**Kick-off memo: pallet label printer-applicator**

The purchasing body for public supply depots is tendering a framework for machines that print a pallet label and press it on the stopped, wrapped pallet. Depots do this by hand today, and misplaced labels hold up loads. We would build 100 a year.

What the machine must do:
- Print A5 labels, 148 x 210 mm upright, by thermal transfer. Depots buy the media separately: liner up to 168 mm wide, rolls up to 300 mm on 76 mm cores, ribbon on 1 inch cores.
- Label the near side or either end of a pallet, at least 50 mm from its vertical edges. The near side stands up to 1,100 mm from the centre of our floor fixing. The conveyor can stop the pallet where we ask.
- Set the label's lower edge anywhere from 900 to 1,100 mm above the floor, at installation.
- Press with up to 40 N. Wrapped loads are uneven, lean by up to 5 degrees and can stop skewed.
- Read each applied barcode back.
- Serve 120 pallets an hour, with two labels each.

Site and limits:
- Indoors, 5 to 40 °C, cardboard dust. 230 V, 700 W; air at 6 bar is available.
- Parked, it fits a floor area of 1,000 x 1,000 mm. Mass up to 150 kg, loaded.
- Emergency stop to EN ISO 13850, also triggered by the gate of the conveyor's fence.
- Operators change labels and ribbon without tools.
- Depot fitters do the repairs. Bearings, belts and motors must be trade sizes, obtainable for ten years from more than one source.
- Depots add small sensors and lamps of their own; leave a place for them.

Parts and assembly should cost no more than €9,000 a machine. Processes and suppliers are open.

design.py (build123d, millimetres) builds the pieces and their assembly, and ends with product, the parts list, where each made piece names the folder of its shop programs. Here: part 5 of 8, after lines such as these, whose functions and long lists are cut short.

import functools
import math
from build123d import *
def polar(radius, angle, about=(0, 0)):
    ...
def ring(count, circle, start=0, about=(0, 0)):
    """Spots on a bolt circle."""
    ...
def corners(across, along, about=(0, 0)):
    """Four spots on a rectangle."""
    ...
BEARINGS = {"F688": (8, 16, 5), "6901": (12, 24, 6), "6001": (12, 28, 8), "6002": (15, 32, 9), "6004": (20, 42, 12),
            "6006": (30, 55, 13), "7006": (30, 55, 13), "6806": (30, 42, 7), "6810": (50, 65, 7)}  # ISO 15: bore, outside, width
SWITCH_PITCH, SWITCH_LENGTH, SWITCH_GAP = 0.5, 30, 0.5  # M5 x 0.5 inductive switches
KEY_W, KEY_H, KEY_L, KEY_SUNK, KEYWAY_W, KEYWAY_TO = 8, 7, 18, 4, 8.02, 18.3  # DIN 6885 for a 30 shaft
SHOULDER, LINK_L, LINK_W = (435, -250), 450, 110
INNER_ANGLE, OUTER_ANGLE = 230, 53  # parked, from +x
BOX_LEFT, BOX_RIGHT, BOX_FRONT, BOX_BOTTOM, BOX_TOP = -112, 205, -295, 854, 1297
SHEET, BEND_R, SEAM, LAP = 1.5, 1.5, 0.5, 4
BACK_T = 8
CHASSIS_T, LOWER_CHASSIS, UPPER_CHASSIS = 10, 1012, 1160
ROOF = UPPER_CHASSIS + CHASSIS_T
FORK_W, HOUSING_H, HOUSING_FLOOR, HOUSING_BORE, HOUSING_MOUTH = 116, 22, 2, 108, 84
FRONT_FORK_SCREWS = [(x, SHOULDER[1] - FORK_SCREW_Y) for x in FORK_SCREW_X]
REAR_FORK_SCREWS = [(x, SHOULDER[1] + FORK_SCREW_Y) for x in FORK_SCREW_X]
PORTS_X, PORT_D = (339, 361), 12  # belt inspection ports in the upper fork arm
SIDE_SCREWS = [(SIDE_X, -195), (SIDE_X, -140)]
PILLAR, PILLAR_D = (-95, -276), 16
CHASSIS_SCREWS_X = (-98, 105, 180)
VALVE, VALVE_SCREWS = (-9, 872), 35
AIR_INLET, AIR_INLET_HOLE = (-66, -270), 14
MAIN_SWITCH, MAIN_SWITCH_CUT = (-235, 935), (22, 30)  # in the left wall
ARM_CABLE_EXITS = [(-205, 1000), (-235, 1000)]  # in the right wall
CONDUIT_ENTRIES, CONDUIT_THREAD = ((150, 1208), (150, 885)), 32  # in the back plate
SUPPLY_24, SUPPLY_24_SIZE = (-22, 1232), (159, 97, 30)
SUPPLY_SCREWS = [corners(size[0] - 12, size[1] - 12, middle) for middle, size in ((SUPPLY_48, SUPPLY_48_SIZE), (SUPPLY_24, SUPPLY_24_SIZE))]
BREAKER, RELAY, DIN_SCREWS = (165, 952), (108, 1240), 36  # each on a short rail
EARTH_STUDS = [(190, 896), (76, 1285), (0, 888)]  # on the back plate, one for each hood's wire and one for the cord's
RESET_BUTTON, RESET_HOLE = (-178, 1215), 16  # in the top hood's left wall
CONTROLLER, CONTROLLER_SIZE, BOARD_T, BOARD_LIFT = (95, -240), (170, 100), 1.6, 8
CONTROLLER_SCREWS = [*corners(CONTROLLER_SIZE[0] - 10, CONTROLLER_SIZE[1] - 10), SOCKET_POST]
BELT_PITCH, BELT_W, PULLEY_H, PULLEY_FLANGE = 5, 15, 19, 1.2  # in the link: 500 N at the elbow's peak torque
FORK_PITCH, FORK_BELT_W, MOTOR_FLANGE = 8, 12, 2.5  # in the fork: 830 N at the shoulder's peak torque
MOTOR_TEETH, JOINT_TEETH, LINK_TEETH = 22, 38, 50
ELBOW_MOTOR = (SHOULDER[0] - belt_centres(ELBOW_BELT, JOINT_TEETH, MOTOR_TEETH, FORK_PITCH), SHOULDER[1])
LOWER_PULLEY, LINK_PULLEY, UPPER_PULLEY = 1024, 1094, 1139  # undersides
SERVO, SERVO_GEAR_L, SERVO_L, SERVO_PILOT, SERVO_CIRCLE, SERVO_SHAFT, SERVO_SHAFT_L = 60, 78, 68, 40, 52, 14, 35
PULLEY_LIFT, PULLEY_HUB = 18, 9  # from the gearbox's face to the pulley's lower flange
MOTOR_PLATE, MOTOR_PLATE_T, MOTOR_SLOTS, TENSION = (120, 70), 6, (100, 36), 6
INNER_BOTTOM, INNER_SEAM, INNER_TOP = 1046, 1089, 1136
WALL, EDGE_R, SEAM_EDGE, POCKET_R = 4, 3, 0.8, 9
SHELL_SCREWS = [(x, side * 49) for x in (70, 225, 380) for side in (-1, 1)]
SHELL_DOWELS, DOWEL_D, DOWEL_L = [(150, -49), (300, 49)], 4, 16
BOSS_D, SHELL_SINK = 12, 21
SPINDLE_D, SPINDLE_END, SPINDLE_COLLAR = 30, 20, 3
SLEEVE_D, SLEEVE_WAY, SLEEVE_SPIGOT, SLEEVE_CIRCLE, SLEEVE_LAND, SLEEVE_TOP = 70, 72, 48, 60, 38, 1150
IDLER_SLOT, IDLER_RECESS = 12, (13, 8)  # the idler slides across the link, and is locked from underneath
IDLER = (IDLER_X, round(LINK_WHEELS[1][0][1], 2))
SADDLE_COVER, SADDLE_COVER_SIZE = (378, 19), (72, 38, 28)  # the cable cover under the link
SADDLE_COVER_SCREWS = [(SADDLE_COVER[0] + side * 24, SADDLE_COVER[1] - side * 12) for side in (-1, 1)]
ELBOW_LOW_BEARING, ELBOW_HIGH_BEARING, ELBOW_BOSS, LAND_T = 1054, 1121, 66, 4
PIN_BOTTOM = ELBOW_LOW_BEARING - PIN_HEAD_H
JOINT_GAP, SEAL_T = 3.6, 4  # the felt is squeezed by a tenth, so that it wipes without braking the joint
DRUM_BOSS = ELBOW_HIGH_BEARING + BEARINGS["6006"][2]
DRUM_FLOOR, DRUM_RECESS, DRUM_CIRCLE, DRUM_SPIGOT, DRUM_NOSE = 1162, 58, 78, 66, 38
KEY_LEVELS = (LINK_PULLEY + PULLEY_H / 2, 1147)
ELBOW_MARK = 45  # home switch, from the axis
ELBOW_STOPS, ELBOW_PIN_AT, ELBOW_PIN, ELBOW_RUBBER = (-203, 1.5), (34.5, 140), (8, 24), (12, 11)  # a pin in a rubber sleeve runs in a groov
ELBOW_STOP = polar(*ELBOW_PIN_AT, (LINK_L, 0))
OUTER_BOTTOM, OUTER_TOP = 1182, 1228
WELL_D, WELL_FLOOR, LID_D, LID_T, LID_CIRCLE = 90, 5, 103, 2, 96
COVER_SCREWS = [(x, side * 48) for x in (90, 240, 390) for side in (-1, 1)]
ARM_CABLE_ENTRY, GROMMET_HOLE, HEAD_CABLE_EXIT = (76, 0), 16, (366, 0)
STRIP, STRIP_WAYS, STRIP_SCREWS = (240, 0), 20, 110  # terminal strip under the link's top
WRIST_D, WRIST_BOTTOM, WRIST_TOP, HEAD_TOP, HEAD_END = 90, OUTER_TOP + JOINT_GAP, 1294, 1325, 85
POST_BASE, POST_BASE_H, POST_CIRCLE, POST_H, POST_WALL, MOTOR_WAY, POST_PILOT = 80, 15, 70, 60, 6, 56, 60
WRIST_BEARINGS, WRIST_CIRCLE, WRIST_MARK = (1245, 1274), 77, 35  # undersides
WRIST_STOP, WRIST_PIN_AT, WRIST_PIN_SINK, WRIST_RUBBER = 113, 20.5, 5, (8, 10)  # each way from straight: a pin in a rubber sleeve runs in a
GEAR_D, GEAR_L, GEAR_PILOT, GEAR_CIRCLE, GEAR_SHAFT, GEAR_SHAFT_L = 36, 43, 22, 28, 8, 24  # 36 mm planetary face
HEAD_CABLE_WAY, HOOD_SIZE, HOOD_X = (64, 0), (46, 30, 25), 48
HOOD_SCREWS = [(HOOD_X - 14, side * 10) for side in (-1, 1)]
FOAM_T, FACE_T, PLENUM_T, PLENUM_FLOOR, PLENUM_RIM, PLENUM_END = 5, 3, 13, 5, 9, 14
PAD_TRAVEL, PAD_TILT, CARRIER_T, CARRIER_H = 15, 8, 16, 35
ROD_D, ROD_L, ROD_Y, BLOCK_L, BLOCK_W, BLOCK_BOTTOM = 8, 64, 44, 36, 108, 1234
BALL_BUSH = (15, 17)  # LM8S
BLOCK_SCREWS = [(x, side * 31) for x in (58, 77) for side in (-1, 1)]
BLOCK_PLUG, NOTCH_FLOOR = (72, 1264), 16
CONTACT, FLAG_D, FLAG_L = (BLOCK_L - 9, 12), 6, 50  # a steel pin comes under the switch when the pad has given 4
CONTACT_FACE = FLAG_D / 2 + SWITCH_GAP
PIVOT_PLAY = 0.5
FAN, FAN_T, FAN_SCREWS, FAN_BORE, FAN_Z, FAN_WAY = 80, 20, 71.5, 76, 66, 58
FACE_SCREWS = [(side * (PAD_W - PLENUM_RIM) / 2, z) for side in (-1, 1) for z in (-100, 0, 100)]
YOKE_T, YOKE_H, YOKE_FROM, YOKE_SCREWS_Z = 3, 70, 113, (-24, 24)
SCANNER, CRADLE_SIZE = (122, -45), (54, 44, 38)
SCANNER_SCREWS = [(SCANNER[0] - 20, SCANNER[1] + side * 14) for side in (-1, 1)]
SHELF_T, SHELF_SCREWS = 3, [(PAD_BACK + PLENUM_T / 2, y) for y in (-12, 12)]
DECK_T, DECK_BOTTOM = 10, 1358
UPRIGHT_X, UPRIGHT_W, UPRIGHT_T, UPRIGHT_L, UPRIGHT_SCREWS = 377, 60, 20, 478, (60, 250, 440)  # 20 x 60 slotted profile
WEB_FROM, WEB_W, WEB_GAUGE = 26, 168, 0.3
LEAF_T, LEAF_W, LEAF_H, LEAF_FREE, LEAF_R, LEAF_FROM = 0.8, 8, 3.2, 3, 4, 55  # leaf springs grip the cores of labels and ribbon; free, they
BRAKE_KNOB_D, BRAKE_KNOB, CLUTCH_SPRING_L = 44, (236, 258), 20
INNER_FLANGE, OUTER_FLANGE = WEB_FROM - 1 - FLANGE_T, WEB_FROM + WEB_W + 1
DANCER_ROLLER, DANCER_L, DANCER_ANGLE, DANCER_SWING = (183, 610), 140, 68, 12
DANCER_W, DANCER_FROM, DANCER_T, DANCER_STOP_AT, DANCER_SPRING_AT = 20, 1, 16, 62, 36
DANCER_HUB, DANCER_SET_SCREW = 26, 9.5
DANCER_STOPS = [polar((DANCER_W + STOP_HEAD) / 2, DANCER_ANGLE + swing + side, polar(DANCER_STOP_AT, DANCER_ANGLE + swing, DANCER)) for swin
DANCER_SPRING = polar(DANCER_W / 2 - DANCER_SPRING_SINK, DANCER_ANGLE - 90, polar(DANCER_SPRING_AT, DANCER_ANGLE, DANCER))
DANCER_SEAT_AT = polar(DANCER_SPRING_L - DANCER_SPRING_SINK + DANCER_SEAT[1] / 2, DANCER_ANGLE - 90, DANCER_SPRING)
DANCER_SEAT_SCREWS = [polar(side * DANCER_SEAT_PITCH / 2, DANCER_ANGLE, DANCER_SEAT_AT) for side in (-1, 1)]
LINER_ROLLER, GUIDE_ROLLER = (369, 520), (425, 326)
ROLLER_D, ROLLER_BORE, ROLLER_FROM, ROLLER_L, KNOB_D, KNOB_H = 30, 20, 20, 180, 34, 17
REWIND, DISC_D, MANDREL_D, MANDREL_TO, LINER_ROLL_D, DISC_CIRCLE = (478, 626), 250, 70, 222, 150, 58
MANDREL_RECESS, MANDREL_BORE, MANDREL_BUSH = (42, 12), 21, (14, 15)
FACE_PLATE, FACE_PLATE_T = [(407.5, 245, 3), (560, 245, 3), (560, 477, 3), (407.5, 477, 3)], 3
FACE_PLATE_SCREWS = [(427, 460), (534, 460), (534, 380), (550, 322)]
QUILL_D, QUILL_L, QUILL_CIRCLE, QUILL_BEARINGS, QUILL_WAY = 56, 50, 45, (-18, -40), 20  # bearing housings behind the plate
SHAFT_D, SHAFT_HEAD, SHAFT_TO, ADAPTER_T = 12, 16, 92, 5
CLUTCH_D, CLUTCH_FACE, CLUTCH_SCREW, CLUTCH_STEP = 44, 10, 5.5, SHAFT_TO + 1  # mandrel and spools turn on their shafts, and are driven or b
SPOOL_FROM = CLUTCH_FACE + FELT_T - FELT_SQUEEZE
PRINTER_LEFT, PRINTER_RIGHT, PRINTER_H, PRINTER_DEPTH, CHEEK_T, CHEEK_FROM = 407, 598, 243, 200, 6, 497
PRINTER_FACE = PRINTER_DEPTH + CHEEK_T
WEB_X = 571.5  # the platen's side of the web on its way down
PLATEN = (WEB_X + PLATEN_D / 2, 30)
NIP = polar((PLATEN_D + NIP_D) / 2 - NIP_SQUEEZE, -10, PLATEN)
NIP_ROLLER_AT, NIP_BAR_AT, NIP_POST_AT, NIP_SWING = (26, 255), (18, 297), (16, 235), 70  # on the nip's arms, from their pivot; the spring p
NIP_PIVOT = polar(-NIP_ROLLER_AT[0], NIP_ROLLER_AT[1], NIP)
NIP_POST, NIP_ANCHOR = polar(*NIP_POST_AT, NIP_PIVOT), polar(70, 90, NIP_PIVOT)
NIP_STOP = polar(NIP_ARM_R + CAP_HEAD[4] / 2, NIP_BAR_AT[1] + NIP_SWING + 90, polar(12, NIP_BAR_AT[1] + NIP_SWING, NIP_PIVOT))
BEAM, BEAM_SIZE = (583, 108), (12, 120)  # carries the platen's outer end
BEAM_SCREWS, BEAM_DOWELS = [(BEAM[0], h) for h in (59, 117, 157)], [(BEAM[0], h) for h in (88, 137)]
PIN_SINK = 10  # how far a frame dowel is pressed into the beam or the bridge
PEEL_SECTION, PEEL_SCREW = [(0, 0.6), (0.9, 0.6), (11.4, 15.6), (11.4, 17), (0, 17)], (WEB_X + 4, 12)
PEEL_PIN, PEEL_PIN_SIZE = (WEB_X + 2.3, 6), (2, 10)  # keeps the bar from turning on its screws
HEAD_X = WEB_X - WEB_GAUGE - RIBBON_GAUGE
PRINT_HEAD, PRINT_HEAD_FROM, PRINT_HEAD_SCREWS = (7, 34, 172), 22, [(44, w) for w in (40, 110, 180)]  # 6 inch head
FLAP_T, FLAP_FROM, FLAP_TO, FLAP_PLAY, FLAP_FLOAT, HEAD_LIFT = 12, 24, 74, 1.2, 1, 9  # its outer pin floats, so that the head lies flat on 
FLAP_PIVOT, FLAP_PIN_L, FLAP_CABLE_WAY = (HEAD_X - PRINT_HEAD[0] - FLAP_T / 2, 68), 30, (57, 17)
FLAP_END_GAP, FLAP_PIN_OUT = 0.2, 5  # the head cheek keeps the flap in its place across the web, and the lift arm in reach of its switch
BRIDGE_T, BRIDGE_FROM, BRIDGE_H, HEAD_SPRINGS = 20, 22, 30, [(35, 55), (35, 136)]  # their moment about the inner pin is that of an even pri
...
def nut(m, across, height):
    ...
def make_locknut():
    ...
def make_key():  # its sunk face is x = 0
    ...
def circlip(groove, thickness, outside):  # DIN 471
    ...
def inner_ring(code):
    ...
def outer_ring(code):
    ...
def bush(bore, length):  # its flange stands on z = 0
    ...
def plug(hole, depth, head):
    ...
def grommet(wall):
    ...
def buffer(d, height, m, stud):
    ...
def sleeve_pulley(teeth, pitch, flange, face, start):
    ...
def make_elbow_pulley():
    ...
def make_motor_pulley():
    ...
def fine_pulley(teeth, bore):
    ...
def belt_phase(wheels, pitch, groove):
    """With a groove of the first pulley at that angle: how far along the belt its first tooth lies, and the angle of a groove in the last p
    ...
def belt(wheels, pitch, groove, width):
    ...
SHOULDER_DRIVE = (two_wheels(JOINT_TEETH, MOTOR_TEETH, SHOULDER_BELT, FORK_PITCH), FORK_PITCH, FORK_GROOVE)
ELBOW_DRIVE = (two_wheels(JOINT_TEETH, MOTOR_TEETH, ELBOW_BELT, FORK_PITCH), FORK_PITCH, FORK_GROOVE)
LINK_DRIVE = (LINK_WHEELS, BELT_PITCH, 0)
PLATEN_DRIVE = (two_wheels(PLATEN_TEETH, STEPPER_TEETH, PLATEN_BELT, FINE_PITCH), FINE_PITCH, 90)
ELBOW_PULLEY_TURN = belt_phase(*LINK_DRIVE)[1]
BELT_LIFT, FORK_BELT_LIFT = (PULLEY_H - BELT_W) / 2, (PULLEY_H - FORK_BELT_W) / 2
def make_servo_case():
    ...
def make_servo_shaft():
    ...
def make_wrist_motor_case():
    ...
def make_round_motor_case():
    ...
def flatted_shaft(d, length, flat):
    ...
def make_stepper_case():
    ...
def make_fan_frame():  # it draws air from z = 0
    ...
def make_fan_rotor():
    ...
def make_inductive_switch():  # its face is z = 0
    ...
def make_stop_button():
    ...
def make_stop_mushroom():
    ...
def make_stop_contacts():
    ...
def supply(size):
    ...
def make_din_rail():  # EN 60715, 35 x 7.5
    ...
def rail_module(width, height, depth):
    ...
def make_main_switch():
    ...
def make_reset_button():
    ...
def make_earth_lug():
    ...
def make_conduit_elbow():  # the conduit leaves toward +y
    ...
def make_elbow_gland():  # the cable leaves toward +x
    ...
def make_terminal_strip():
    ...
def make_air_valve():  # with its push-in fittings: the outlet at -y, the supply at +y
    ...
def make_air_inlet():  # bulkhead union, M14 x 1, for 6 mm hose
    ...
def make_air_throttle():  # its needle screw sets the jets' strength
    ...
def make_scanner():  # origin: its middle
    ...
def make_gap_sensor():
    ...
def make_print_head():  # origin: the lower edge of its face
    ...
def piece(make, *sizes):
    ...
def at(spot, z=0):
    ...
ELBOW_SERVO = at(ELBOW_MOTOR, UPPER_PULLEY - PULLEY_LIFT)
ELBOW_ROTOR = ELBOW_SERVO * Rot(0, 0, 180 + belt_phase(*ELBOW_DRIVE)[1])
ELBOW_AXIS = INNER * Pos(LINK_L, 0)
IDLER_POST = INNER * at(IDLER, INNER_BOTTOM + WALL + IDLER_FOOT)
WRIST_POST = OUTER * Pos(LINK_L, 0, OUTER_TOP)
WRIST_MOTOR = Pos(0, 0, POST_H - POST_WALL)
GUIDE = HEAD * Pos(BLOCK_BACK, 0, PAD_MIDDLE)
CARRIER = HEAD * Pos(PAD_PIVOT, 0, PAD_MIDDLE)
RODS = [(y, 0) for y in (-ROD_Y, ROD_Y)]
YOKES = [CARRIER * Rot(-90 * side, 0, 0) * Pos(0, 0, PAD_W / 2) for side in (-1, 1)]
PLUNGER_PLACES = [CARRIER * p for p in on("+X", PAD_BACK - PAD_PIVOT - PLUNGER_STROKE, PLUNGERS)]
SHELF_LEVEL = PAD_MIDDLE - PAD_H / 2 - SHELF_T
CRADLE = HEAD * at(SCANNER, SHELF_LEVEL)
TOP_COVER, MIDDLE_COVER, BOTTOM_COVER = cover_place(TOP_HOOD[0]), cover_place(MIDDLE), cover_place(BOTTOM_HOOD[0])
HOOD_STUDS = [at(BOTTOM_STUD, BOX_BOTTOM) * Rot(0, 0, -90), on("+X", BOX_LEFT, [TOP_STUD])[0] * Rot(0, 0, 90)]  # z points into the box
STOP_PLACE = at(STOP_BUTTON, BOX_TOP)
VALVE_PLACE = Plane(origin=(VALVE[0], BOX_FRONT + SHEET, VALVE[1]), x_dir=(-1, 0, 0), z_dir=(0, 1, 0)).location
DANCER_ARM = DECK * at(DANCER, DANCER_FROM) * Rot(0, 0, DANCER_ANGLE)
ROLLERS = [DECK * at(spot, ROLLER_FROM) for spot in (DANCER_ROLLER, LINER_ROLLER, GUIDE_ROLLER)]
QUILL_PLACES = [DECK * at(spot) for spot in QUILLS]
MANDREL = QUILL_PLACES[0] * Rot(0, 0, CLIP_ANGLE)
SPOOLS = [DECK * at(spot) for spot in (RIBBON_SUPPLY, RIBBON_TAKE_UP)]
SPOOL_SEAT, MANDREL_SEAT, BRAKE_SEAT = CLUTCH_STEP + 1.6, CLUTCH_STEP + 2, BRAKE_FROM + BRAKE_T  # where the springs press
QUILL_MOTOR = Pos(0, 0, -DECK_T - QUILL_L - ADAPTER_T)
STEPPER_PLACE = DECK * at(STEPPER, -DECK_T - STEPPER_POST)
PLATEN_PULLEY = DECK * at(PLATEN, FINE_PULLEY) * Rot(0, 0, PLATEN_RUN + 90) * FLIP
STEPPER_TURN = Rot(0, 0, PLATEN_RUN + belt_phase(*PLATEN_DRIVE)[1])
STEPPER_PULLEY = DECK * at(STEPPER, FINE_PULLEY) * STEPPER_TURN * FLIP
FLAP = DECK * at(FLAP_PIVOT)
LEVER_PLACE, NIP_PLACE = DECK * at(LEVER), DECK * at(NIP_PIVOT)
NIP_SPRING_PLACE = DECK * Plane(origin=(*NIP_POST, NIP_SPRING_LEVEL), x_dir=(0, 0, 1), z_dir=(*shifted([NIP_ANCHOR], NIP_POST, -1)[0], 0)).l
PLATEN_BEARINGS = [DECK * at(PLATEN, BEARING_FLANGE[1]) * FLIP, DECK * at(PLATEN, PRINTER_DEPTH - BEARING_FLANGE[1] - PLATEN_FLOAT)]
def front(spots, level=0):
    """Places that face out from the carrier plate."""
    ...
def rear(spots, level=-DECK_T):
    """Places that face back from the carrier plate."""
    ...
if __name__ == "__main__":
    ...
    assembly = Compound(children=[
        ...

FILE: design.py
        ELBOW_AXIS * Pos(0, 0, ELBOW_LOW_BEARING) * outer_ring("6006"),  # Bearing 6006 outer ring-1
        OUTER * Pos(0, 0, PIN_BOTTOM) * piece(make_elbow_pin),  # Elbow pin-1
        OUTER * Pos(0, 0, ELBOW_LOW_BEARING + BEARINGS["6006"][2]) * piece(make_long_elbow_spacer),  # Long elbow spacer-1
        OUTER * Pos(SPINDLE_D / 2 - KEY_SUNK, 0, KEY_LEVELS[0]) * piece(make_key),  # Key-1
        ELBOW_AXIS * Pos(0, 0, LINK_PULLEY) * Rot(0, 0, ELBOW_PULLEY_TURN) * piece(make_elbow_pulley),  # Elbow pulley-1
        OUTER * Pos(0, 0, LINK_PULLEY + PULLEY_H) * piece(make_short_elbow_spacer),  # Short elbow spacer-1
        IDLER_POST * piece(make_idler_post),  # Idler post-1
        INNER * at(IDLER, INNER_BOTTOM + IDLER_RECESS[1]) * FLIP * piece(spacer, 6.4, 12, 1.6),  # Washer M6-1
        INNER * at(IDLER, INNER_BOTTOM + IDLER_RECESS[1] - 1.6) * FLIP * cap_screw(6, 20),  # Cap screw M6x20-1
        IDLER_POST * Pos(0, 0, IDLER_SEAT) * piece(make_idler_roller),  # Idler roller-1
        IDLER_POST * Pos(0, 0, IDLER_SEAT) * inner_ring("6002"),  # Bearing 6002 inner ring-1
        IDLER_POST * Pos(0, 0, IDLER_SEAT) * outer_ring("6002"),  # Bearing 6002 outer ring-1
        IDLER_POST * Pos(0, 0, IDLER_SEAT + BEARINGS["6002"][2]) * inner_ring("6002"),  # Bearing 6002 inner ring-2
        IDLER_POST * Pos(0, 0, IDLER_SEAT + BEARINGS["6002"][2]) * outer_ring("6002"),  # Bearing 6002 outer ring-2
        IDLER_POST * Pos(0, 0, IDLER_TOP) * piece(spacer, 6.4, 18, 1.6),  # Large washer M6-1
        IDLER_POST * Pos(0, 0, IDLER_TOP + 1.6) * button_screw(6, 12),  # Button screw M6x12-1
        INNER * Pos(0, 0, LINK_PULLEY + BELT_LIFT) * belt(*LINK_DRIVE, BELT_W),  # Link belt-1
        *[INNER * p * piece(rod, DOWEL_D, DOWEL_L) for p in on("+Z", INNER_SEAM - DOWEL_L / 2, SHELL_DOWELS)],  # Dowel
        INNER * Pos(0, 0, INNER_SEAM) * piece(make_upper_shell),  # Upper shell-1
        INNER * Pos(LINK_L - ELBOW_MARK, 0, INNER_TOP + JOINT_GAP - SWITCH_GAP) * piece(make_inductive_switch),  # Inductive switch-2
        INNER * Pos(LINK_L - ELBOW_MARK, 0, INNER_TOP - WALL) * FLIP * piece(nut, 5, 7, 2.5),  # Switch nut-2
        *[INNER * p * cap_screw(4, 30) for p in on("-Z", INNER_BOTTOM + SHELL_SINK, SHELL_SCREWS)],  # Cap screw M4x30
        ELBOW_AXIS * Pos(0, 0, ELBOW_HIGH_BEARING) * inner_ring("6006"),  # Bearing 6006 inner ring-2
        ELBOW_AXIS * Pos(0, 0, ELBOW_HIGH_BEARING) * outer_ring("6006"),  # Bearing 6006 outer ring-2
        INNER * at(ELBOW_STOP, INNER_TOP - ELBOW_PIN[1] / 2) * piece(rod, *ELBOW_PIN),  # Elbow stop pin-1
        INNER * at(ELBOW_STOP, INNER_TOP) * piece(spacer, ELBOW_PIN[0] - 0.2, *ELBOW_RUBBER),  # Elbow stop sleeve-1
        ELBOW_AXIS * Pos(0, 0, INNER_TOP) * piece(make_elbow_seal),  # Elbow seal-1
        OUTER * Pos(SPINDLE_D / 2 - KEY_SUNK, 0, KEY_LEVELS[1]) * piece(make_key),  # Key-2
        OUTER * Pos(0, 0, DRUM_BOSS) * piece(make_elbow_drum),  # Elbow drum-1
        OUTER * Pos(0, 0, DRUM_FLOOR) * piece(make_locknut),  # Locknut-1
        ELBOW_AXIS * Pos(0, 0, INNER_BOTTOM) * FLIP * piece(plug, BEARINGS["6006"][1], 3, 60),  # Elbow plug-1
        INNER * at(SADDLE_COVER, INNER_BOTTOM) * piece(make_cable_cover),  # Cable cover-1
        *[INNER * p * cap_screw(4, 12) for p in on("-Z", INNER_BOTTOM - 8, SADDLE_COVER_SCREWS)],  # Cap screw M4x12
        at(SHOULDER, LOWER_PULLEY + FORK_BELT_LIFT) * Rot(0, 0, 180) * belt(*SHOULDER_DRIVE, FORK_BELT_W),  # Shoulder belt-1
        # upper fork arm and elbow drive
        at(SHOULDER, SLEEVE_TOP) * piece(make_shim_ring),  # Shim ring-1
        at(SHOULDER, SLEEVE_TOP + 1) * piece(make_locknut),  # Locknut-2
        at(SHOULDER, UPPER_CHASSIS - HOUSING_H) * piece(make_upper_housing),  # Upper housing-1
        INNER * Pos(0, 0, UPPER_PULLEY) * piece(sleeve_pulley, JOINT_TEETH, FORK_PITCH, 0, "+Z", 45),  # Upper pulley-1
        *[INNER * p * cap_screw(4, 25) for p in on("+Z", UPPER_PULLEY + PULLEY_H - 5, ring(4, SLEEVE_CIRCLE, 45))],  # Cap screw M4x25
        ELBOW_SERVO * piece(make_servo_case),  # Servo case-2
        ELBOW_SERVO * Rot(0, 0, 180 + belt_phase(*ELBOW_DRIVE)[1]) * piece(make_servo_shaft),  # Servo shaft-2
        ELBOW_SERVO * piece(make_motor_plate),  # Motor plate-2
        *[ELBOW_SERVO * p * sunk_screw(5, 16) for p in on("+Z", MOTOR_PLATE_T, ring(4, SERVO_CIRCLE, 45))],  # Sunk screw M5x16
        ELBOW_ROTOR * Pos(0, 0, PULLEY_LIFT) * piece(make_motor_pulley),  # Motor pulley-2
        ELBOW_ROTOR * on("+X", SERVO_SHAFT / 2 + 6, [(0, PULLEY_LIFT - PULLEY_HUB / 2)])[0] * set_screw(4, 6),  # Set screw M4x6-2
        *[ELBOW_SERVO * p * piece(make_motor_post) for p in on("-Z", 0, corners(*MOTOR_SLOTS))],  # Motor post
        *[p * sunk_screw(5, 20) for p in on("-Z", LOWER_CHASSIS, corners(*MOTOR_SLOTS, ELBOW_MOTOR))],  # Sunk screw M5x20
        *[ELBOW_SERVO * p * piece(spacer, 5.3, 10, 1) for p in on("+Z", MOTOR_PLATE_T, corners(*MOTOR_SLOTS))],  # Washer M5
        *[ELBOW_SERVO * p * cap_screw(5, 16) for p in on("+Z", MOTOR_PLATE_T + 1, corners(*MOTOR_SLOTS))],  # Cap screw M5x16
        Pos(0, 0, UPPER_CHASSIS) * piece(make_upper_chassis),  # Upper chassis-1
        *[p * sunk_screw(5, 20) for p in on("+Z", ROOF, FRONT_FORK_SCREWS + [PILLAR])],  # Sunk screw M5x20
        *[p * sunk_screw(5, 45) for p in on("+Z", ROOF, REAR_FORK_SCREWS)],  # Sunk screw M5x45
        *[p * sunk_screw(4, 20) for p in on("+Z", ROOF, SIDE_SCREWS)],  # Sunk screw M4x20
        *[BACK * p * sunk_screw(5, 20) for p in on("-Z", -BACK_T, [(x, UPPER_CHASSIS + CHASSIS_T / 2) for x in CHASSIS_SCREWS_X])],  # Sunk screw M5x20
        at(SHOULDER, ROOF) * piece(make_spindle_cap),  # Spindle cap-2
        at(SHOULDER, ROOF + 6) * sunk_screw(8, 25),  # Sunk screw M8x25-6
        at(SHOULDER, UPPER_PULLEY + FORK_BELT_LIFT) * Rot(0, 0, 180) * belt(*ELBOW_DRIVE, FORK_BELT_W),  # Elbow belt-1
        *[p * piece(plug, PORT_D, 6, PORT_D + 4) for p in on("-Y", SHOULDER[1] - FORK_W / 2, [(x, UPPER_CHASSIS - HOUSING_H / 2) for x in PORTS_X])],  # Port plug
        # box: above the upper chassis plate
        BACK * at(EARTH_STUDS[1]) * piece(spacer, 5.3, 10, 0.6),  # Earth lock washer-3
        BACK * at(EARTH_STUDS[1], 0.6) * Rot(0, 0, 90) * piece(make_earth_lug),  # Earth lug-3
        BACK * at(EARTH_STUDS[1], 1.4) * cap_screw(5, 8),  # Cap screw M5x8-3
        BACK * at(CONDUIT_ENTRIES[0], -BACK_T) * Rot(0, 0, 180) * FLIP * piece(make_conduit_elbow),  # Conduit elbow-2
        BACK * at(CONDUIT_ENTRIES[0]) * piece(nut, CONDUIT_THREAD, 38, 6),  # Conduit nut-2
        BACK * at(SUPPLY_24) * piece(supply, SUPPLY_24_SIZE),  # Supply 24 V-1
        *[BACK * p * button_screw(4, 8) for p in on("+Z", 1.5, SUPPLY_SCREWS[1])],  # Button screw M4x8
        BACK * at(RELAY) * piece(make_din_rail),  # Din rail-2
        *[BACK * at(RELAY) * p * button_screw(4, 8) for p in on("+Z", 1, [(side * DIN_SCREWS / 2, 0) for side in (-1, 1)])],  # Button screw M4x8
        BACK * at(RELAY) * piece(rail_module, 22.5, 90, 60),  # Safety relay-1
        *[at(CONTROLLER, ROOF) * p * piece(spacer, 3.2, 6, BOARD_LIFT) for p in on("+Z", 0, CONTROLLER_SCREWS)],  # Board spacer
        at(CONTROLLER, ROOF + BOARD_LIFT) * piece(make_controller_board),  # Controller board-1
        *[at(CONTROLLER, ROOF + BOARD_LIFT) * p * cap_screw(3, 16) for p in on("+Z", BOARD_T, CONTROLLER_SCREWS)],  # Cap screw M3x16
        # box covers
        MIDDLE_COVER * piece(make_middle_cover),  # Middle cover-1
        *[MIDDLE_COVER * p * button_screw(4, 8) for p in MIDDLE_SCREWS],  # Button screw M4x8
        BOTTOM_COVER * piece(make_bottom_hood),  # Bottom hood-1
        VALVE_PLACE * piece(make_air_valve),  # Air valve-1
        *[p * button_screw(3, 10) for p in on("-Y", BOX_FRONT, [(VALVE[0] + side * VALVE_SCREWS / 2, VALVE[1]) for side in (-1, 1)])],  # Button screw M3x10
        at(AIR_INLET, BOX_BOTTOM) * FLIP * piece(make_air_inlet),  # Air inlet-1
        at(AIR_INLET, BOX_BOTTOM + SHEET) * piece(nut, AIR_INLET_HOLE, 17, 4),  # Air inlet nut-1
        HOOD_STUDS[0] * FLIP * button_screw(5, 10),  # Button screw M5x10-1
        HOOD_STUDS[0] * Pos(0, 0, SHEET) * piece(spacer, 5.3, 10, 0.6),  # Earth lock washer-4
        HOOD_STUDS[0] * Pos(0, 0, SHEET + 0.6) * piece(make_earth_lug),  # Earth lug-4
        HOOD_STUDS[0] * Pos(0, 0, SHEET + 1.4) * piece(nut, 5, 8, 4.7),  # Nut M5-1
        on("-X", BOX_LEFT, [MAIN_SWITCH])[0] * piece(make_main_switch),  # Main switch-1
        *[p * piece(grommet, SHEET) for p in on("+X", BOX_RIGHT, ARM_CABLE_EXITS)],  # Sheet grommet
        *[BOTTOM_COVER * p * button_screw(4, 8) for p in cover_screws("bottom", BOTTOM_HOOD[0])],  # Button screw M4x8
        TOP_COVER * piece(make_top_hood),  # Top hood-1
        HOOD_STUDS[1] * FLIP * button_screw(5, 10),  # Button screw M5x10-2
        HOOD_STUDS[1] * Pos(0, 0, SHEET) * piece(spacer, 5.3, 10, 0.6),  # Earth lock washer-5
        HOOD_STUDS[1] * Pos(0, 0, SHEET + 0.6) * piece(make_earth_lug),  # Earth lug-5
        HOOD_STUDS[1] * Pos(0, 0, SHEET + 1.4) * piece(nut, 5, 8, 4.7),  # Nut M5-2
        STOP_PLACE * piece(make_stop_button),  # Stop button-1
        STOP_PLACE * piece(make_stop_mushroom),  # Stop mushroom-1
        STOP_PLACE * Pos(0, 0, -SHEET) * FLIP * piece(nut, 22, 27, 6),  # Stop button nut-1
        STOP_PLACE * piece(make_stop_contacts),  # Stop contacts-1
        on("-X", BOX_LEFT, [RESET_BUTTON])[0] * piece(make_reset_button),  # Reset button-1
        on("+X", BOX_LEFT + SHEET, [RESET_BUTTON])[0] * piece(nut, RESET_HOLE, 18, 3),  # Reset button nut-1
        *[TOP_COVER * p * button_screw(4, 8) for p in cover_screws("top", TOP_HOOD[0])],  # Button screw M4x8
        # outer link, wrist and pad
        OUTER * Pos(0, 0, OUTER_BOTTOM) * piece(make_outer_link),  # Outer link-1
        WRIST_POST * piece(make_wrist_post),  # Wrist post-1
        WRIST_POST * WRIST_MOTOR * piece(make_wrist_motor_case),  # Wrist motor case-1
        WRIST_POST * WRIST_MOTOR * Rot(0, 0, -OUTER_ANGLE) * piece(flatted_shaft, GEAR_SHAFT, GEAR_SHAFT_L, 7),  # Wrist motor shaft-1
        *[WRIST_POST * p * sunk_screw(3, 12) for p in on("+Z", POST_H, ring(4, GEAR_CIRCLE, 45))],  # Sunk screw M3x12
        *[WRIST_POST * p * cap_screw(4, 16) for p in on("-Z", -WALL, ring(4, POST_CIRCLE, 45))],  # Cap screw M4x16
        WRIST_POST * Pos(-WRIST_MARK, 0, POST_BASE_H + 1 - SWITCH_GAP) * piece(make_inductive_switch),  # Inductive switch-3
        WRIST_POST * Pos(-WRIST_MARK, 0, -WALL) * FLIP * piece(nut, 5, 7, 2.5),  # Switch nut-3
        OUTER * at(STRIP, OUTER_TOP - WALL) * FLIP * piece(make_terminal_strip),  # Terminal strip-1
        *[OUTER * p * cap_screw(3, 8) for p in on("-Z", OUTER_TOP - WALL - 4, [(STRIP[0] + side * STRIP_SCREWS / 2, STRIP[1]) for side in (-1, 1)])],  # Cap screw M3x8
        OUTER * at(ARM_CABLE_ENTRY, OUTER_TOP) * piece(grommet, WALL),  # Link grommet-2
        OUTER * at(HEAD_CABLE_EXIT, OUTER_TOP) * Rot(0, 0, 180 - OUTER_ANGLE) * piece(make_elbow_gland),  # Elbow gland-1
        OUTER * Pos(0, 0, OUTER_BOTTOM) * piece(make_link_cover),  # Link cover-1
        *[OUTER * p * button_screw(3, 8) for p in on("-Z", OUTER_BOTTOM, COVER_SCREWS)],  # Button screw M3x8
        WRIST_POST * piece(make_wrist_seal),  # Wrist seal-1
        HEAD * Pos(0, 0, WRIST_BOTTOM) * piece(make_wrist_drum),  # Wrist drum-1
        HEAD * Pos(0, 0, WRIST_BEARINGS[0]) * inner_ring("6810"),  # Bearing 6810 inner ring-1
        HEAD * Pos(0, 0, WRIST_BEARINGS[0]) * outer_ring("6810"),  # Bearing 6810 outer ring-1
        HEAD * Pos(0, 0, WRIST_BEARINGS[0] + BEARINGS["6810"][2]) * piece(make_wrist_spacer),  # Wrist spacer-1
        HEAD * Pos(0, 0, WRIST_BEARINGS[1]) * inner_ring("6810"),  # Bearing 6810 inner ring-2
        HEAD * Pos(0, 0, WRIST_BEARINGS[1]) * outer_ring("6810"),  # Bearing 6810 outer ring-2
        HEAD * Pos(0, 0, WRIST_BEARINGS[1] + BEARINGS["6810"][2]) * piece(circlip, 47, 2, 55),  # Circlip-1
        WRIST_POST * Pos(0, -WRIST_PIN_AT, POST_H - WRIST_PIN_SINK) * piece(rod, DOWEL_D, DOWEL_L),  # Dowel-3
        WRIST_POST * Pos(0, -WRIST_PIN_AT, POST_H) * piece(spacer, DOWEL_D - 0.2, *WRIST_RUBBER),  # Wrist stop sleeve-1
        HEAD * Pos(0, 0, WRIST_TOP) * piece(make_head_arm),  # Head arm-1
        *[HEAD * p * cap_screw(4, 20) for p in on("+Z", WRIST_TOP + 10, ring(4, WRIST_CIRCLE, 45))],  # Cap screw M4x20
        HEAD * on("+Y", 15, [(0, WRIST_TOP + HEAD_SET_SCREW)])[0] * set_screw(5, 12),  # Set screw M5x12-1
        GUIDE * piece(make_guide_block),  # Guide block-1
        *[GUIDE * p * piece(spacer, ROD_D + 0.02, *BALL_BUSH) for p in on("+X", 0, RODS) + on("-X", BLOCK_L, RODS)],  # Ball bush
        GUIDE * on("+X", BLOCK_L, [(0, 0)])[0] * piece(buffer, 15, ROD_L - BLOCK_L - PAD_TRAVEL, 4, 10),  # Pad buffer-1
        GUIDE * at(CONTACT, CONTACT_FACE) * FLIP * piece(make_inductive_switch),  # Inductive switch-4
        GUIDE * at(CONTACT, NOTCH_FLOOR) * piece(nut, 5, 7, 2.5),  # Switch nut-4
        HEAD * on("-Y", -BLOCK_W / 2, [BLOCK_PLUG])[0] * piece(plug, PORT_D, 6, PORT_D + 4),  # Port plug-3
        *[GUIDE * p * piece(make_pad_spring) for p in on("+X", BLOCK_L, RODS)],  # Pad spring
        CARRIER * piece(make_pad_carrier),  # Pad carrier-1
        CARRIER * on("-X", CARRIER_T / 2, [(CONTACT[1], 0)])[0] * piece(rod, FLAG_D, FLAG_L),  # Contact pin-1
        PLUNGER_PLACES[0] * piece(make_plunger_body),  # Plunger body-1
        PLUNGER_PLACES[0] * piece(make_plunger_pin),  # Plunger pin-1
        PLUNGER_PLACES[1] * piece(make_plunger_body),  # Plunger body-2
        PLUNGER_PLACES[1] * piece(make_plunger_pin),  # Plunger pin-2
        PLUNGER_PLACES[2] * piece(make_plunger_body),  # Plunger body-3
        PLUNGER_PLACES[2] * piece(make_plunger_pin),  # Plunger pin-3
        PLUNGER_PLACES[3] * piece(make_plunger_body),  # Plunger body-4
        PLUNGER_PLACES[3] * piece(make_plunger_pin),  # Plunger pin-4
        *[GUIDE * p * piece(make_pad_rod) for p in on("-X", 0, RODS)],  # Pad rod
        *[GUIDE * p * piece(spacer, 4.3, 12, 1) for p in on("-X", 0, RODS)],  # Large washer M4
        *[GUIDE * p * button_screw(4, 8) for p in on("-X", -1, RODS)],  # Button screw M4x8
        PAD * piece(make_plenum),  # Plenum-1
        PAD * at(FANS[0]) * FLIP * piece(make_fan_frame),  # Fan frame-1
        PAD * at(FANS[0]) * FLIP * piece(make_fan_rotor),  # Fan rotor-1
        PAD * at(FANS[1]) * FLIP * piece(make_fan_frame),  # Fan frame-2
        PAD * at(FANS[1]) * FLIP * piece(make_fan_rotor),  # Fan rotor-2

        *[PAD * p * cap_screw(4, 25) for p in on("-Z", -FAN_T, FAN_SPOTS)],  # Cap screw M4x25
        PAD * Pos(0, 0, PLENUM_T) * piece(make_pad_face),  # Pad face-1
        *[PAD * p * sunk_screw(3, 12) for p in on("+Z", PLENUM_T + FACE_T, FACE_SCREWS)],  # Sunk screw M3x12
        PAD * Pos(0, 0, PLENUM_T + FACE_T) * piece(make_pad_foam),  # Pad foam-1
        CRADLE * piece(make_scanner_cradle),  # Scanner cradle-1
        CRADLE * SCANNER_SEAT * piece(make_scanner),  # Scanner-1
        *[CRADLE * SCANNER_SEAT * p * button_screw(3, 10) for p in on("-Y", -CRADLE_SIZE[1] / 2, SCANNER_SIDE_SCREWS)],  # Button screw M3x10
        HEAD * Pos(0, 0, SHELF_LEVEL) * piece(make_scanner_shelf),  # Scanner shelf-1
        *[HEAD * p * piece(make_tapping_screw) for p in on("+Z", SHELF_LEVEL + SHELF_T, SCANNER_SCREWS)],  # Tapping screw
        *[HEAD * p * button_screw(3, 8) for p in on("-Z", SHELF_LEVEL, SHELF_SCREWS)],  # Button screw M3x8
        *[p * piece(make_yoke_plate) for p in YOKES],  # Yoke plate
        *[p * sunk_screw(3, 10) for p in [yoke * s for yoke in YOKES for s in on("+Z", YOKE_T, YOKE_SCREWS)]],  # Sunk screw M3x10
        *[p * Pos(0, 0, YOKE_T + PIVOT_PLAY) * piece(shoulder_screw, 6, YOKE_T + 2 * PIVOT_PLAY, 5, 9.5) for p in YOKES],  # Pad pivot
        *[HEAD * p * cap_screw(5, 20) for p in on("+Z", WRIST_TOP + 10, BLOCK_SCREWS)],  # Cap screw M5x20
        HEAD * Pos(HOOD_X, 0, HEAD_TOP) * piece(make_cable_hood),  # Cable hood-1
        *[HEAD * p * cap_screw(3, 12) for p in on("+Z", HEAD_TOP + 6, HOOD_SCREWS)],  # Cap screw M3x12
        *[OUTER * p * cap_screw(5, 16) for p in on("+Z", OUTER_BOTTOM + WELL_FLOOR, ring(6, DRUM_CIRCLE, 30))],  # Cap screw M5x16
        OUTER * Pos(0, 0, OUTER_TOP - LID_T) * piece(make_elbow_lid),  # Elbow lid-1
        *[OUTER * p * button_screw(3, 8) for p in on("+Z", OUTER_TOP, ring(2, LID_CIRCLE))],  # Button screw M3x8
        # carrier plate and printer
        DECK * piece(make_carrier_plate),  # Carrier plate-1
        *[p * piece(make_cover_post) for p in rear(COVER_POSTS)],  # Cover post
        *[p * sunk_screw(5, 20) for p in front(COVER_POSTS)],  # Sunk screw M5x20
        DECK * Pos(UPRIGHT_X, 0, UPRIGHT_T / 2) * Rot(-90, 0, 0) * piece(make_upright),  # Upright-1
        *[p * sunk_screw(5, 20) for p in rear(UPRIGHT_SPOTS)],  # Sunk screw M5x20
        DECK * piece(make_face_plate),  # Face plate-1
        *[p * sunk_screw(4, 12) for p in front(FACE_PLATE_SCREWS, FACE_PLATE_T)],  # Sunk screw M4x12
        *[p * piece(make_guide_rod) for p in front(CHEEK_RODS + FREE_RODS)],  # Guide rod
        *[p * sunk_screw(5, 20) for p in rear(CHEEK_RODS + FREE_RODS)],  # Sunk screw M5x20
        DECK * at(BRIDGE) * piece(make_bridge),  # Bridge-1
        *[p * piece(rod, DOWEL_D, DOWEL_L) for p in rear(BRIDGE_DOWELS[1:], PIN_SINK) + front(BRIDGE_DOWELS[1:], PRINTER_DEPTH - PIN_SINK)],  # Dowel
        *[p * Rot(0, 0, 90) * piece(diamond_pin, PIN_SINK, DOWEL_L) for p in rear(BRIDGE_DOWELS[:1], PIN_SINK) + front(BRIDGE_DOWELS[:1], PRINTER_DEPTH - PIN_SINK)],  # Diamond pin
        DECK * at(BEAM) * piece(make_platen_beam),  # Platen beam-1
        *[p * piece(rod, DOWEL_D, DOWEL_L) for p in rear(BEAM_DOWELS[:1], PIN_SINK) + front(BEAM_DOWELS[:1], PRINTER_DEPTH - PIN_SINK)],  # Dowel
        *[p * piece(diamond_pin, PIN_SINK, DOWEL_L) for p in rear(BEAM_DOWELS[1:], PIN_SINK) + front(BEAM_DOWELS[1:], PRINTER_DEPTH - PIN_SINK)],  # Diamond pin
        *[p * sunk_screw(5, 20) for p in rear(BRIDGE_SCREWS + BEAM_SCREWS)],  # Sunk screw M5x20
        DECK * Pos(WEB_X, 0) * piece(make_peel_bar),  # Peel bar-1
        *[p * piece(rod, *PEEL_PIN_SIZE) for p in rear([PEEL_PIN], PEEL_PIN_SIZE[1] / 2) + front([PEEL_PIN], PRINTER_DEPTH - PEEL_PIN_SIZE[1] / 2)],  # Peel pin
        rear([PEEL_SCREW])[0] * sunk_screw(4, 20),  # Sunk screw M4x20-5
        DECK * at(GAP_SENSOR) * piece(make_gap_sensor),  # Gap sensor-1
        *[p * sunk_screw(3, 16) for p in rear(GAP_SENSOR_SCREWS)],  # Sunk screw M3x16
        *[p * piece(bush, 6, 6) for p in front([NIP_PIVOT, FLAP_PIVOT])],  # Bush 6
        LEVER_PLACE * piece(bush, JOURNAL_D, 6),  # Bush 8-1
        DECK * at(PLATEN) * piece(make_platen_shaft),  # Platen shaft-1
        DECK * at(PLATEN, WEB_FROM - 4) * piece(make_platen_sleeve),  # Platen sleeve-1
        PLATEN_BEARINGS[0] * inner_ring("F688"),  # Bearing F688 inner ring-1
        PLATEN_BEARINGS[0] * outer_ring("F688"),  # Bearing F688 outer ring-1
        PLATEN_BEARINGS[1] * inner_ring("F688"),  # Bearing F688 inner ring-2
        PLATEN_BEARINGS[1] * outer_ring("F688"),  # Bearing F688 outer ring-2
        *[p * cap_screw(4, 10) for p in front([LEVER_STOP, NIP_STOP])],  # Cap screw M4x10
        NIP_PLACE * Pos(0, 0, FLAP_PLAY) * piece(make_inner_nip_arm),  # Inner nip arm-1
        NIP_PLACE * Pos(0, 0, PRINTER_DEPTH - NIP_INSIDE) * piece(make_outer_nip_arm),  # Outer nip arm-1
        *[p * piece(rod, 6, 10) for p in rear([NIP_PIVOT], NIP_INSIDE) + front([NIP_PIVOT], PRINTER_DEPTH - NIP_INSIDE)],  # Nip pin
        *[p * piece(bush, 6, 6) for p in front([NIP], NIP_INSIDE) + rear([NIP], PRINTER_DEPTH - NIP_INSIDE)],  # Bush 6
        NIP_PLACE * at(polar(*NIP_BAR_AT), NIP_INSIDE) * piece(make_nip_bar),  # Nip bar-1
        *[NIP_PLACE * p * sunk_screw(4, 12) for p in on("-Z", FLAP_PLAY, [polar(*NIP_BAR_AT)]) + on("+Z", PRINTER_DEPTH - FLAP_PLAY, [polar(*NIP_BAR_AT)])],  # Sunk screw M4x12
        DECK * at(NIP) * piece(make_nip_roller),  # Nip roller-1
        DECK * at(NIP_POST, NIP_INSIDE) * piece(nut, 4, 7, 3.2),  # Nut M4-1
        DECK * at(NIP_POST, FLAP_PLAY + 20) * cap_screw(4, 20),  # Cap screw M4x20-5
        DECK * at(NIP_ANCHOR) * piece(nut, 4, 7, 3.2),  # Nut M4-2
        DECK * at(NIP_ANCHOR, FLAP_PLAY + 20) * cap_screw(4, 30),  # Cap screw M4x30-7
        NIP_SPRING_PLACE * piece(make_nip_spring),  # Nip spring-1
        FLAP * piece(make_head_flap),  # Head flap-1
        *[p * piece(rod, 6, FLAP_PIN_L) for p in front([FLAP_PIVOT], -FLAP_PIN_OUT) + rear([FLAP_PIVOT], PRINTER_DEPTH + FLAP_PIN_OUT)],  # Flap pin
        FLAP * Pos(0, 0, FLAP_PLAY) * piece(make_lift_arm),  # Lift arm-1
        rear([LIFT_SCREW], FLAP_PLAY)[0] * sunk_screw(4, 20),  # Sunk screw M4x20-6
        DECK * Pos(HEAD_X, PRINT_HEAD_FROM) * piece(make_print_head),  # Print head-1
        *[DECK * p * cap_screw(3, 12) for p in on("-X", FLAP_PIVOT[0] - FLAP_T / 2 + 4, PRINT_HEAD_SCREWS)],  # Cap screw M3x12
        *[DECK * p * piece(make_head_spring) for p in on("+X", BRIDGE_FACE - HEAD_SPRING_SINK[0], HEAD_SPRINGS)],  # Head spring
        *[DECK * p * set_screw(SPRING_PLUG, 12) for p in on("-X", BRIDGE_FACE - HEAD_SPRING_SINK[0] - 12, HEAD_SPRINGS)],  # Set screw M12x12
        LEVER_PLACE * piece(make_lever_shaft),  # Lever shaft-1
        LEVER_PLACE * Pos(0, 0, FLAP_PLAY) * piece(make_lever_cam),  # Lever cam-1
        LEVER_PLACE * Pos(0, 0, LEVER_FROM) * piece(make_head_lever),  # Head lever-1
        *[LEVER_PLACE * p * piece(rod, *CROSS_PIN) for p in on("+X", -CROSS_PIN[1] / 2, LEVER_PINS)],  # Cross pin
        DECK * at(HEAD_SWITCH, FLAP_PLAY - SWITCH_GAP) * piece(make_inductive_switch),  # Inductive switch-5
        rear([HEAD_SWITCH])[0] * piece(nut, 5, 7, 2.5),  # Switch nut-5
        DECK * Pos(0, 0, PRINTER_DEPTH) * piece(make_cheek),  # Cheek-1
        DECK * Pos(0, 0, PRINTER_DEPTH) * piece(make_head_cheek),  # Head cheek-1
        rear([LEVER], PRINTER_DEPTH)[0] * piece(bush, JOURNAL_D, 6),  # Bush 8-2
        DECK * Pos(0, 0, PRINTER_DEPTH) * piece(make_platen_cheek),  # Platen cheek-1
        rear([NIP_PIVOT], PRINTER_DEPTH)[0] * piece(bush, 6, 6),  # Bush 6-5
        *[p * sunk_screw(5, 16) for p in front(CHEEK_RODS + BRIDGE_SCREWS + BEAM_SCREWS, PRINTER_FACE)],  # Sunk screw M5x16
        front([PEEL_SCREW], PRINTER_FACE)[0] * sunk_screw(4, 16),  # Sunk screw M4x16-1
        DECK * at(AIR_TUBE) * Rot(0, 0, 225) * piece(make_air_tube),  # Air tube-1
        DECK * at(AIR_TUBE, PRINTER_FACE - DOWEL_L) * piece(rod, DOWEL_D, DOWEL_L),  # Dowel-8
        PLATEN_PULLEY * piece(fine_pulley, PLATEN_TEETH, 8),  # Platen pulley-1
        PLATEN_PULLEY * on("+X", 8, [(0, FINE_PULLEY_H + 3.5)])[0] * set_screw(3, 4),  # Set screw M3x4-1
        *[p * piece(spacer, 3.2, 6, STEPPER_POST) for p in rear(STEPPER_SCREWS)],  # Stepper spacer
        STEPPER_PLACE * Rot(0, 0, PLATEN_RUN) * piece(make_stepper_case),  # Stepper case-1
        STEPPER_PLACE * STEPPER_TURN * Rot(0, 0, -90) * piece(flatted_shaft, 5, 24, 4.5),  # Stepper shaft-1
        STEPPER_PULLEY * piece(fine_pulley, STEPPER_TEETH, 5),  # Stepper pulley-1
        STEPPER_PULLEY * on("+X", 6, [(0, FINE_PULLEY_H + 3.5)])[0] * set_screw(3, 4),  # Set screw M3x4-2
        *[p * piece(spacer, 3.2, 7, 0.5) for p in front(STEPPER_SCREWS)],  # Washer M3
        *[p * cap_screw(3, 40) for p in front(STEPPER_SCREWS, 0.5)],  # Cap screw M3x40
        DECK * at(PLATEN, FINE_PULLEY - (FINE_PULLEY_H + FINE_W) / 2) * Rot(0, 0, PLATEN_RUN) * belt(*PLATEN_DRIVE, FINE_W),  # Platen belt-1
        DECK * at(AIR_TUBE, AIR_TUBE_FROM + 12) * piece(make_air_throttle),  # Air throttle-1
        # spool spindles
        QUILL_PLACES[0] * Pos(0, 0, -DECK_T) * piece(make_quill),  # Quill-1
        QUILL_PLACES[0] * Pos(0, 0, QUILL_BEARINGS[0]) * inner_ring("6001"),  # Bearing 6001 inner ring-1
        QUILL_PLACES[0] * Pos(0, 0, QUILL_BEARINGS[0]) * outer_ring("6001"),  # Bearing 6001 outer ring-1
        QUILL_PLACES[0] * Pos(0, 0, QUILL_BEARINGS[1]) * inner_ring("6001"),  # Bearing 6001 inner ring-2
        QUILL_PLACES[0] * Pos(0, 0, QUILL_BEARINGS[1]) * outer_ring("6001"),  # Bearing 6001 outer ring-2
        QUILL_PLACES[0] * piece(make_quill_shaft),  # Quill shaft-1
        QUILL_PLACES[0] * QUILL_MOTOR * piece(make_round_motor_case),  # Rewind motor case-1
        QUILL_PLACES[0] * QUILL_MOTOR * piece(flatted_shaft, GEAR_SHAFT, GEAR_SHAFT_L, 7),  # Rewind motor shaft-1
        QUILL_PLACES[0] * QUILL_MOTOR * piece(make_motor_adapter),  # Motor adapter-1
        *[QUILL_PLACES[0] * QUILL_MOTOR * p * sunk_screw(3, 12) for p in on("+Z", ADAPTER_T, ring(4, GEAR_CIRCLE, 45))],  # Sunk screw M3x12
        *[QUILL_PLACES[0] * QUILL_MOTOR * p * cap_screw(4, 16) for p in on("-Z", 0, ring(3, QUILL_CIRCLE, 30))],  # Cap screw M4x16
        QUILL_PLACES[0] * on("+Y", SHAFT_HEAD / 2, [(0, QUILL_SET_SCREW)])[0] * set_screw(4, 5),  # Set screw M4x5-1
        QUILL_PLACES[1] * Pos(0, 0, -DECK_T) * piece(make_quill),  # Quill-2
        QUILL_PLACES[1] * Pos(0, 0, QUILL_BEARINGS[0]) * inner_ring("6001"),  # Bearing 6001 inner ring-3
        QUILL_PLACES[1] * Pos(0, 0, QUILL_BEARINGS[0]) * outer_ring("6001"),  # Bearing 6001 outer ring-3
        QUILL_PLACES[1] * Pos(0, 0, QUILL_BEARINGS[1]) * inner_ring("6001"),  # Bearing 6001 inner ring-4
        QUILL_PLACES[1] * Pos(0, 0, QUILL_BEARINGS[1]) * outer_ring("6001"),  # Bearing 6001 outer ring-4
        QUILL_PLACES[1] * piece(make_takeup_shaft),  # Takeup shaft-1
        QUILL_PLACES[1] * QUILL_MOTOR * piece(make_round_motor_case),  # Ribbon motor case-1
        QUILL_PLACES[1] * QUILL_MOTOR * piece(flatted_shaft, GEAR_SHAFT, GEAR_SHAFT_L, 7),  # Ribbon motor shaft-1
        QUILL_PLACES[1] * QUILL_MOTOR * piece(make_motor_adapter),  # Motor adapter-2
        *[QUILL_PLACES[1] * QUILL_MOTOR * p * sunk_screw(3, 12) for p in on("+Z", ADAPTER_T, ring(4, GEAR_CIRCLE, 45))],  # Sunk screw M3x12
        *[QUILL_PLACES[1] * QUILL_MOTOR * p * cap_screw(4, 16) for p in on("-Z", 0, ring(3, QUILL_CIRCLE, 30))],  # Cap screw M4x16
        QUILL_PLACES[1] * on("+Y", SHAFT_HEAD / 2, [(0, QUILL_SET_SCREW)])[0] * set_screw(4, 5),  # Set screw M4x5-2
        QUILL_PLACES[2] * Pos(0, 0, -DECK_T) * piece(make_quill),  # Quill-3
        QUILL_PLACES[2] * Pos(0, 0, QUILL_BEARINGS[0]) * inner_ring("6001"),  # Bearing 6001 inner ring-5
        QUILL_PLACES[2] * Pos(0, 0, QUILL_BEARINGS[0]) * outer_ring("6001"),  # Bearing 6001 outer ring-5
        QUILL_PLACES[2] * Pos(0, 0, QUILL_BEARINGS[1]) * inner_ring("6001"),  # Bearing 6001 inner ring-6
        QUILL_PLACES[2] * Pos(0, 0, QUILL_BEARINGS[1]) * outer_ring("6001"),  # Bearing 6001 outer ring-6
        QUILL_PLACES[2] * piece(make_dancer_shaft),  # Dancer shaft-1
        QUILL_PLACES[2] * Pos(0, 0, QUILL_BEARINGS[1]) * FLIP * piece(spacer, 5.3, 15, 1),  # Large washer M5-1
        QUILL_PLACES[2] * Pos(0, 0, QUILL_BEARINGS[1] - 1) * FLIP * button_screw(5, 12),  # Button screw M5x12-1
        *[p * sunk_screw(4, 20) for p in front(QUILL_SCREWS)],  # Sunk screw M4x20
        *[p * piece(make_quill_collar) for p in QUILL_PLACES[:2]],  # Quill collar
        *[p * on("+Y", SHAFT_D / 2 + 12, [(0, CLUTCH_SCREW)])[0] * set_screw(5, 12) for p in QUILL_PLACES[:2]],  # Set screw M5x12
        SPOOLS[0] * piece(make_ribbon_axle),  # Ribbon axle-1
        rear([RIBBON_SUPPLY])[0] * sunk_screw(5, 20),  # Sunk screw M5x20-36
        DECK * at(RIBBON_SWITCH, SPOOL_FROM - SWITCH_GAP) * piece(make_inductive_switch),  # Inductive switch-6
        rear([RIBBON_SWITCH])[0] * piece(nut, 5, 7, 2.5),  # Switch nut-6
        *[p * Pos(0, 0, CLUTCH_FACE) * piece(make_ribbon_brake) for p in SPOOLS],  # Ribbon brake
        *[p * piece(make_ribbon_spool) for p in SPOOLS],  # Ribbon spool
        *[p * Pos(0, 0, SPOOL_FROM) * piece(spacer, SPOOL_SHAFT_D + 0.04, *SPOOL_BUSH) for p in SPOOLS],  # Spool bush
        *[p * Pos(0, 0, SHAFT_TO) * FLIP * piece(spacer, SPOOL_SHAFT_D + 0.04, *SPOOL_BUSH) for p in SPOOLS],  # Spool bush
        *[p * SPOOL_LEAF * piece(make_core_spring) for p in SPOOLS],  # Core spring
        *[p * SPOOL_LEAF * LEAF_SCREW * Pos(0, 0, LEAF_T) * button_screw(3, 5) for p in SPOOLS],  # Button screw M3x5
        *[p * Pos(0, 0, CLUTCH_STEP) * piece(spacer, 6.4, 12, 1.6) for p in SPOOLS],  # Spool washer
        *[p * Pos(0, 0, SPOOL_SEAT) * piece(make_spool_spring) for p in SPOOLS],  # Spool spring
        *[p * Pos(0, 0, SHAFT_TO + SPOOL_SHOULDER) * piece(shoulder_screw, 6, SPOOL_SHOULDER, 5, 9.5) for p in SPOOLS],  # Spool screw
        MANDREL * Pos(0, 0, CLUTCH_FACE) * piece(make_rewind_felt),  # Rewind felt-1
        MANDREL * piece(make_mandrel),  # Mandrel-1
        *[MANDREL * p * piece(spacer, SHAFT_D + 0.04, *MANDREL_BUSH) for p in on("+Z", SPOOL_FROM, [(0, 0)]) + on("-Z", SHAFT_TO - 2, [(0, 0)])],  # Mandrel bush
        MANDREL * Pos(0, 0, INNER_FLANGE) * piece(make_rewind_disc),  # Rewind disc-1
        *[MANDREL * p * button_screw(4, 12) for p in on("-Z", INNER_FLANGE, ring(3, DISC_CIRCLE, 60))],  # Button screw M4x12
        MANDREL * Pos(0, 0, CLUTCH_STEP) * piece(spacer, 10.5, 20, 2),  # Mandrel washer-1
        MANDREL * Pos(0, 0, MANDREL_SEAT) * piece(make_clutch_spring),  # Clutch spring-1
        MANDREL * Pos(0, 0, MANDREL_SEAT + CLUTCH_SPRING_L) * piece(spacer, 10.5, 20, 2),  # Washer M10-9
        MANDREL * Pos(0, 0, SHAFT_TO + MANDREL_SHOULDER) * piece(shoulder_screw, 10, MANDREL_SHOULDER, 8, 13),  # Mandrel screw-1
        MANDREL * piece(make_liner_clip),  # Liner clip-1
        # dancer, rollers and reel axle
        *[p * cap_screw(6, 10) for p in front(DANCER_STOPS)],  # Cap screw M6x10
        *[p * piece(make_roller_foot) for p in front([LINER_ROLLER, GUIDE_ROLLER])],  # Roller foot
        ROLLERS[0] * Pos(0, 0, ROLLER_WIDTH) * piece(make_roller_axle),  # Roller axle-1
        ROLLERS[0] * inner_ring("6901"),  # Bearing 6901 inner ring-1
        ROLLERS[0] * outer_ring("6901"),  # Bearing 6901 outer ring-1
        ROLLERS[0] * piece(make_roller),  # Roller-1
        ROLLERS[0] * Pos(0, 0, ROLLER_L - ROLLER_WIDTH) * inner_ring("6901"),  # Bearing 6901 inner ring-2
        ROLLERS[0] * Pos(0, 0, ROLLER_L - ROLLER_WIDTH) * outer_ring("6901"),  # Bearing 6901 outer ring-2
        ROLLERS[0] * Pos(0, 0, ROLLER_L) * piece(make_roller_knob),  # Roller knob-1
        ROLLERS[0] * Pos(0, 0, ROLLER_L + KNOB_H - 5) * button_screw(6, 25),  # Button screw M6x25-1
        DANCER_ARM * piece(make_dancer_arm),  # Dancer arm-1
        DANCER_ARM * Pos(DANCER_L, 0) * FLIP * sunk_screw(6, 30),  # Sunk screw M6x30-1
        DANCER_ARM * on("-Y", -SHAFT_D / 2 - 6, [(0, DANCER_SET_SCREW)])[0] * set_screw(5, 6),  # Set screw M5x6-1
        DECK * at(DANCER_SEAT_AT) * Rot(0, 0, DANCER_ANGLE) * piece(make_spring_seat),  # Spring seat-1
        *[p * sunk_screw(4, 20) for p in rear(DANCER_SEAT_SCREWS)],  # Sunk screw M4x20
        DECK * at(DANCER_SPRING, DANCER_FROM + DANCER_T / 2) * Rot(0, 0, DANCER_ANGLE - 90) * Rot(0, 90, 0) * piece(make_dancer_spring),  # Dancer spring-1
        ROLLERS[1] * Pos(0, 0, ROLLER_WIDTH) * piece(make_roller_axle),  # Roller axle-2
        ROLLERS[1] * inner_ring("6901"),  # Bearing 6901 inner ring-3
        ROLLERS[1] * outer_ring("6901"),  # Bearing 6901 outer ring-3
        ROLLERS[1] * piece(make_roller),  # Roller-2
        ROLLERS[1] * Pos(0, 0, ROLLER_L - ROLLER_WIDTH) * inner_ring("6901"),  # Bearing 6901 inner ring-4
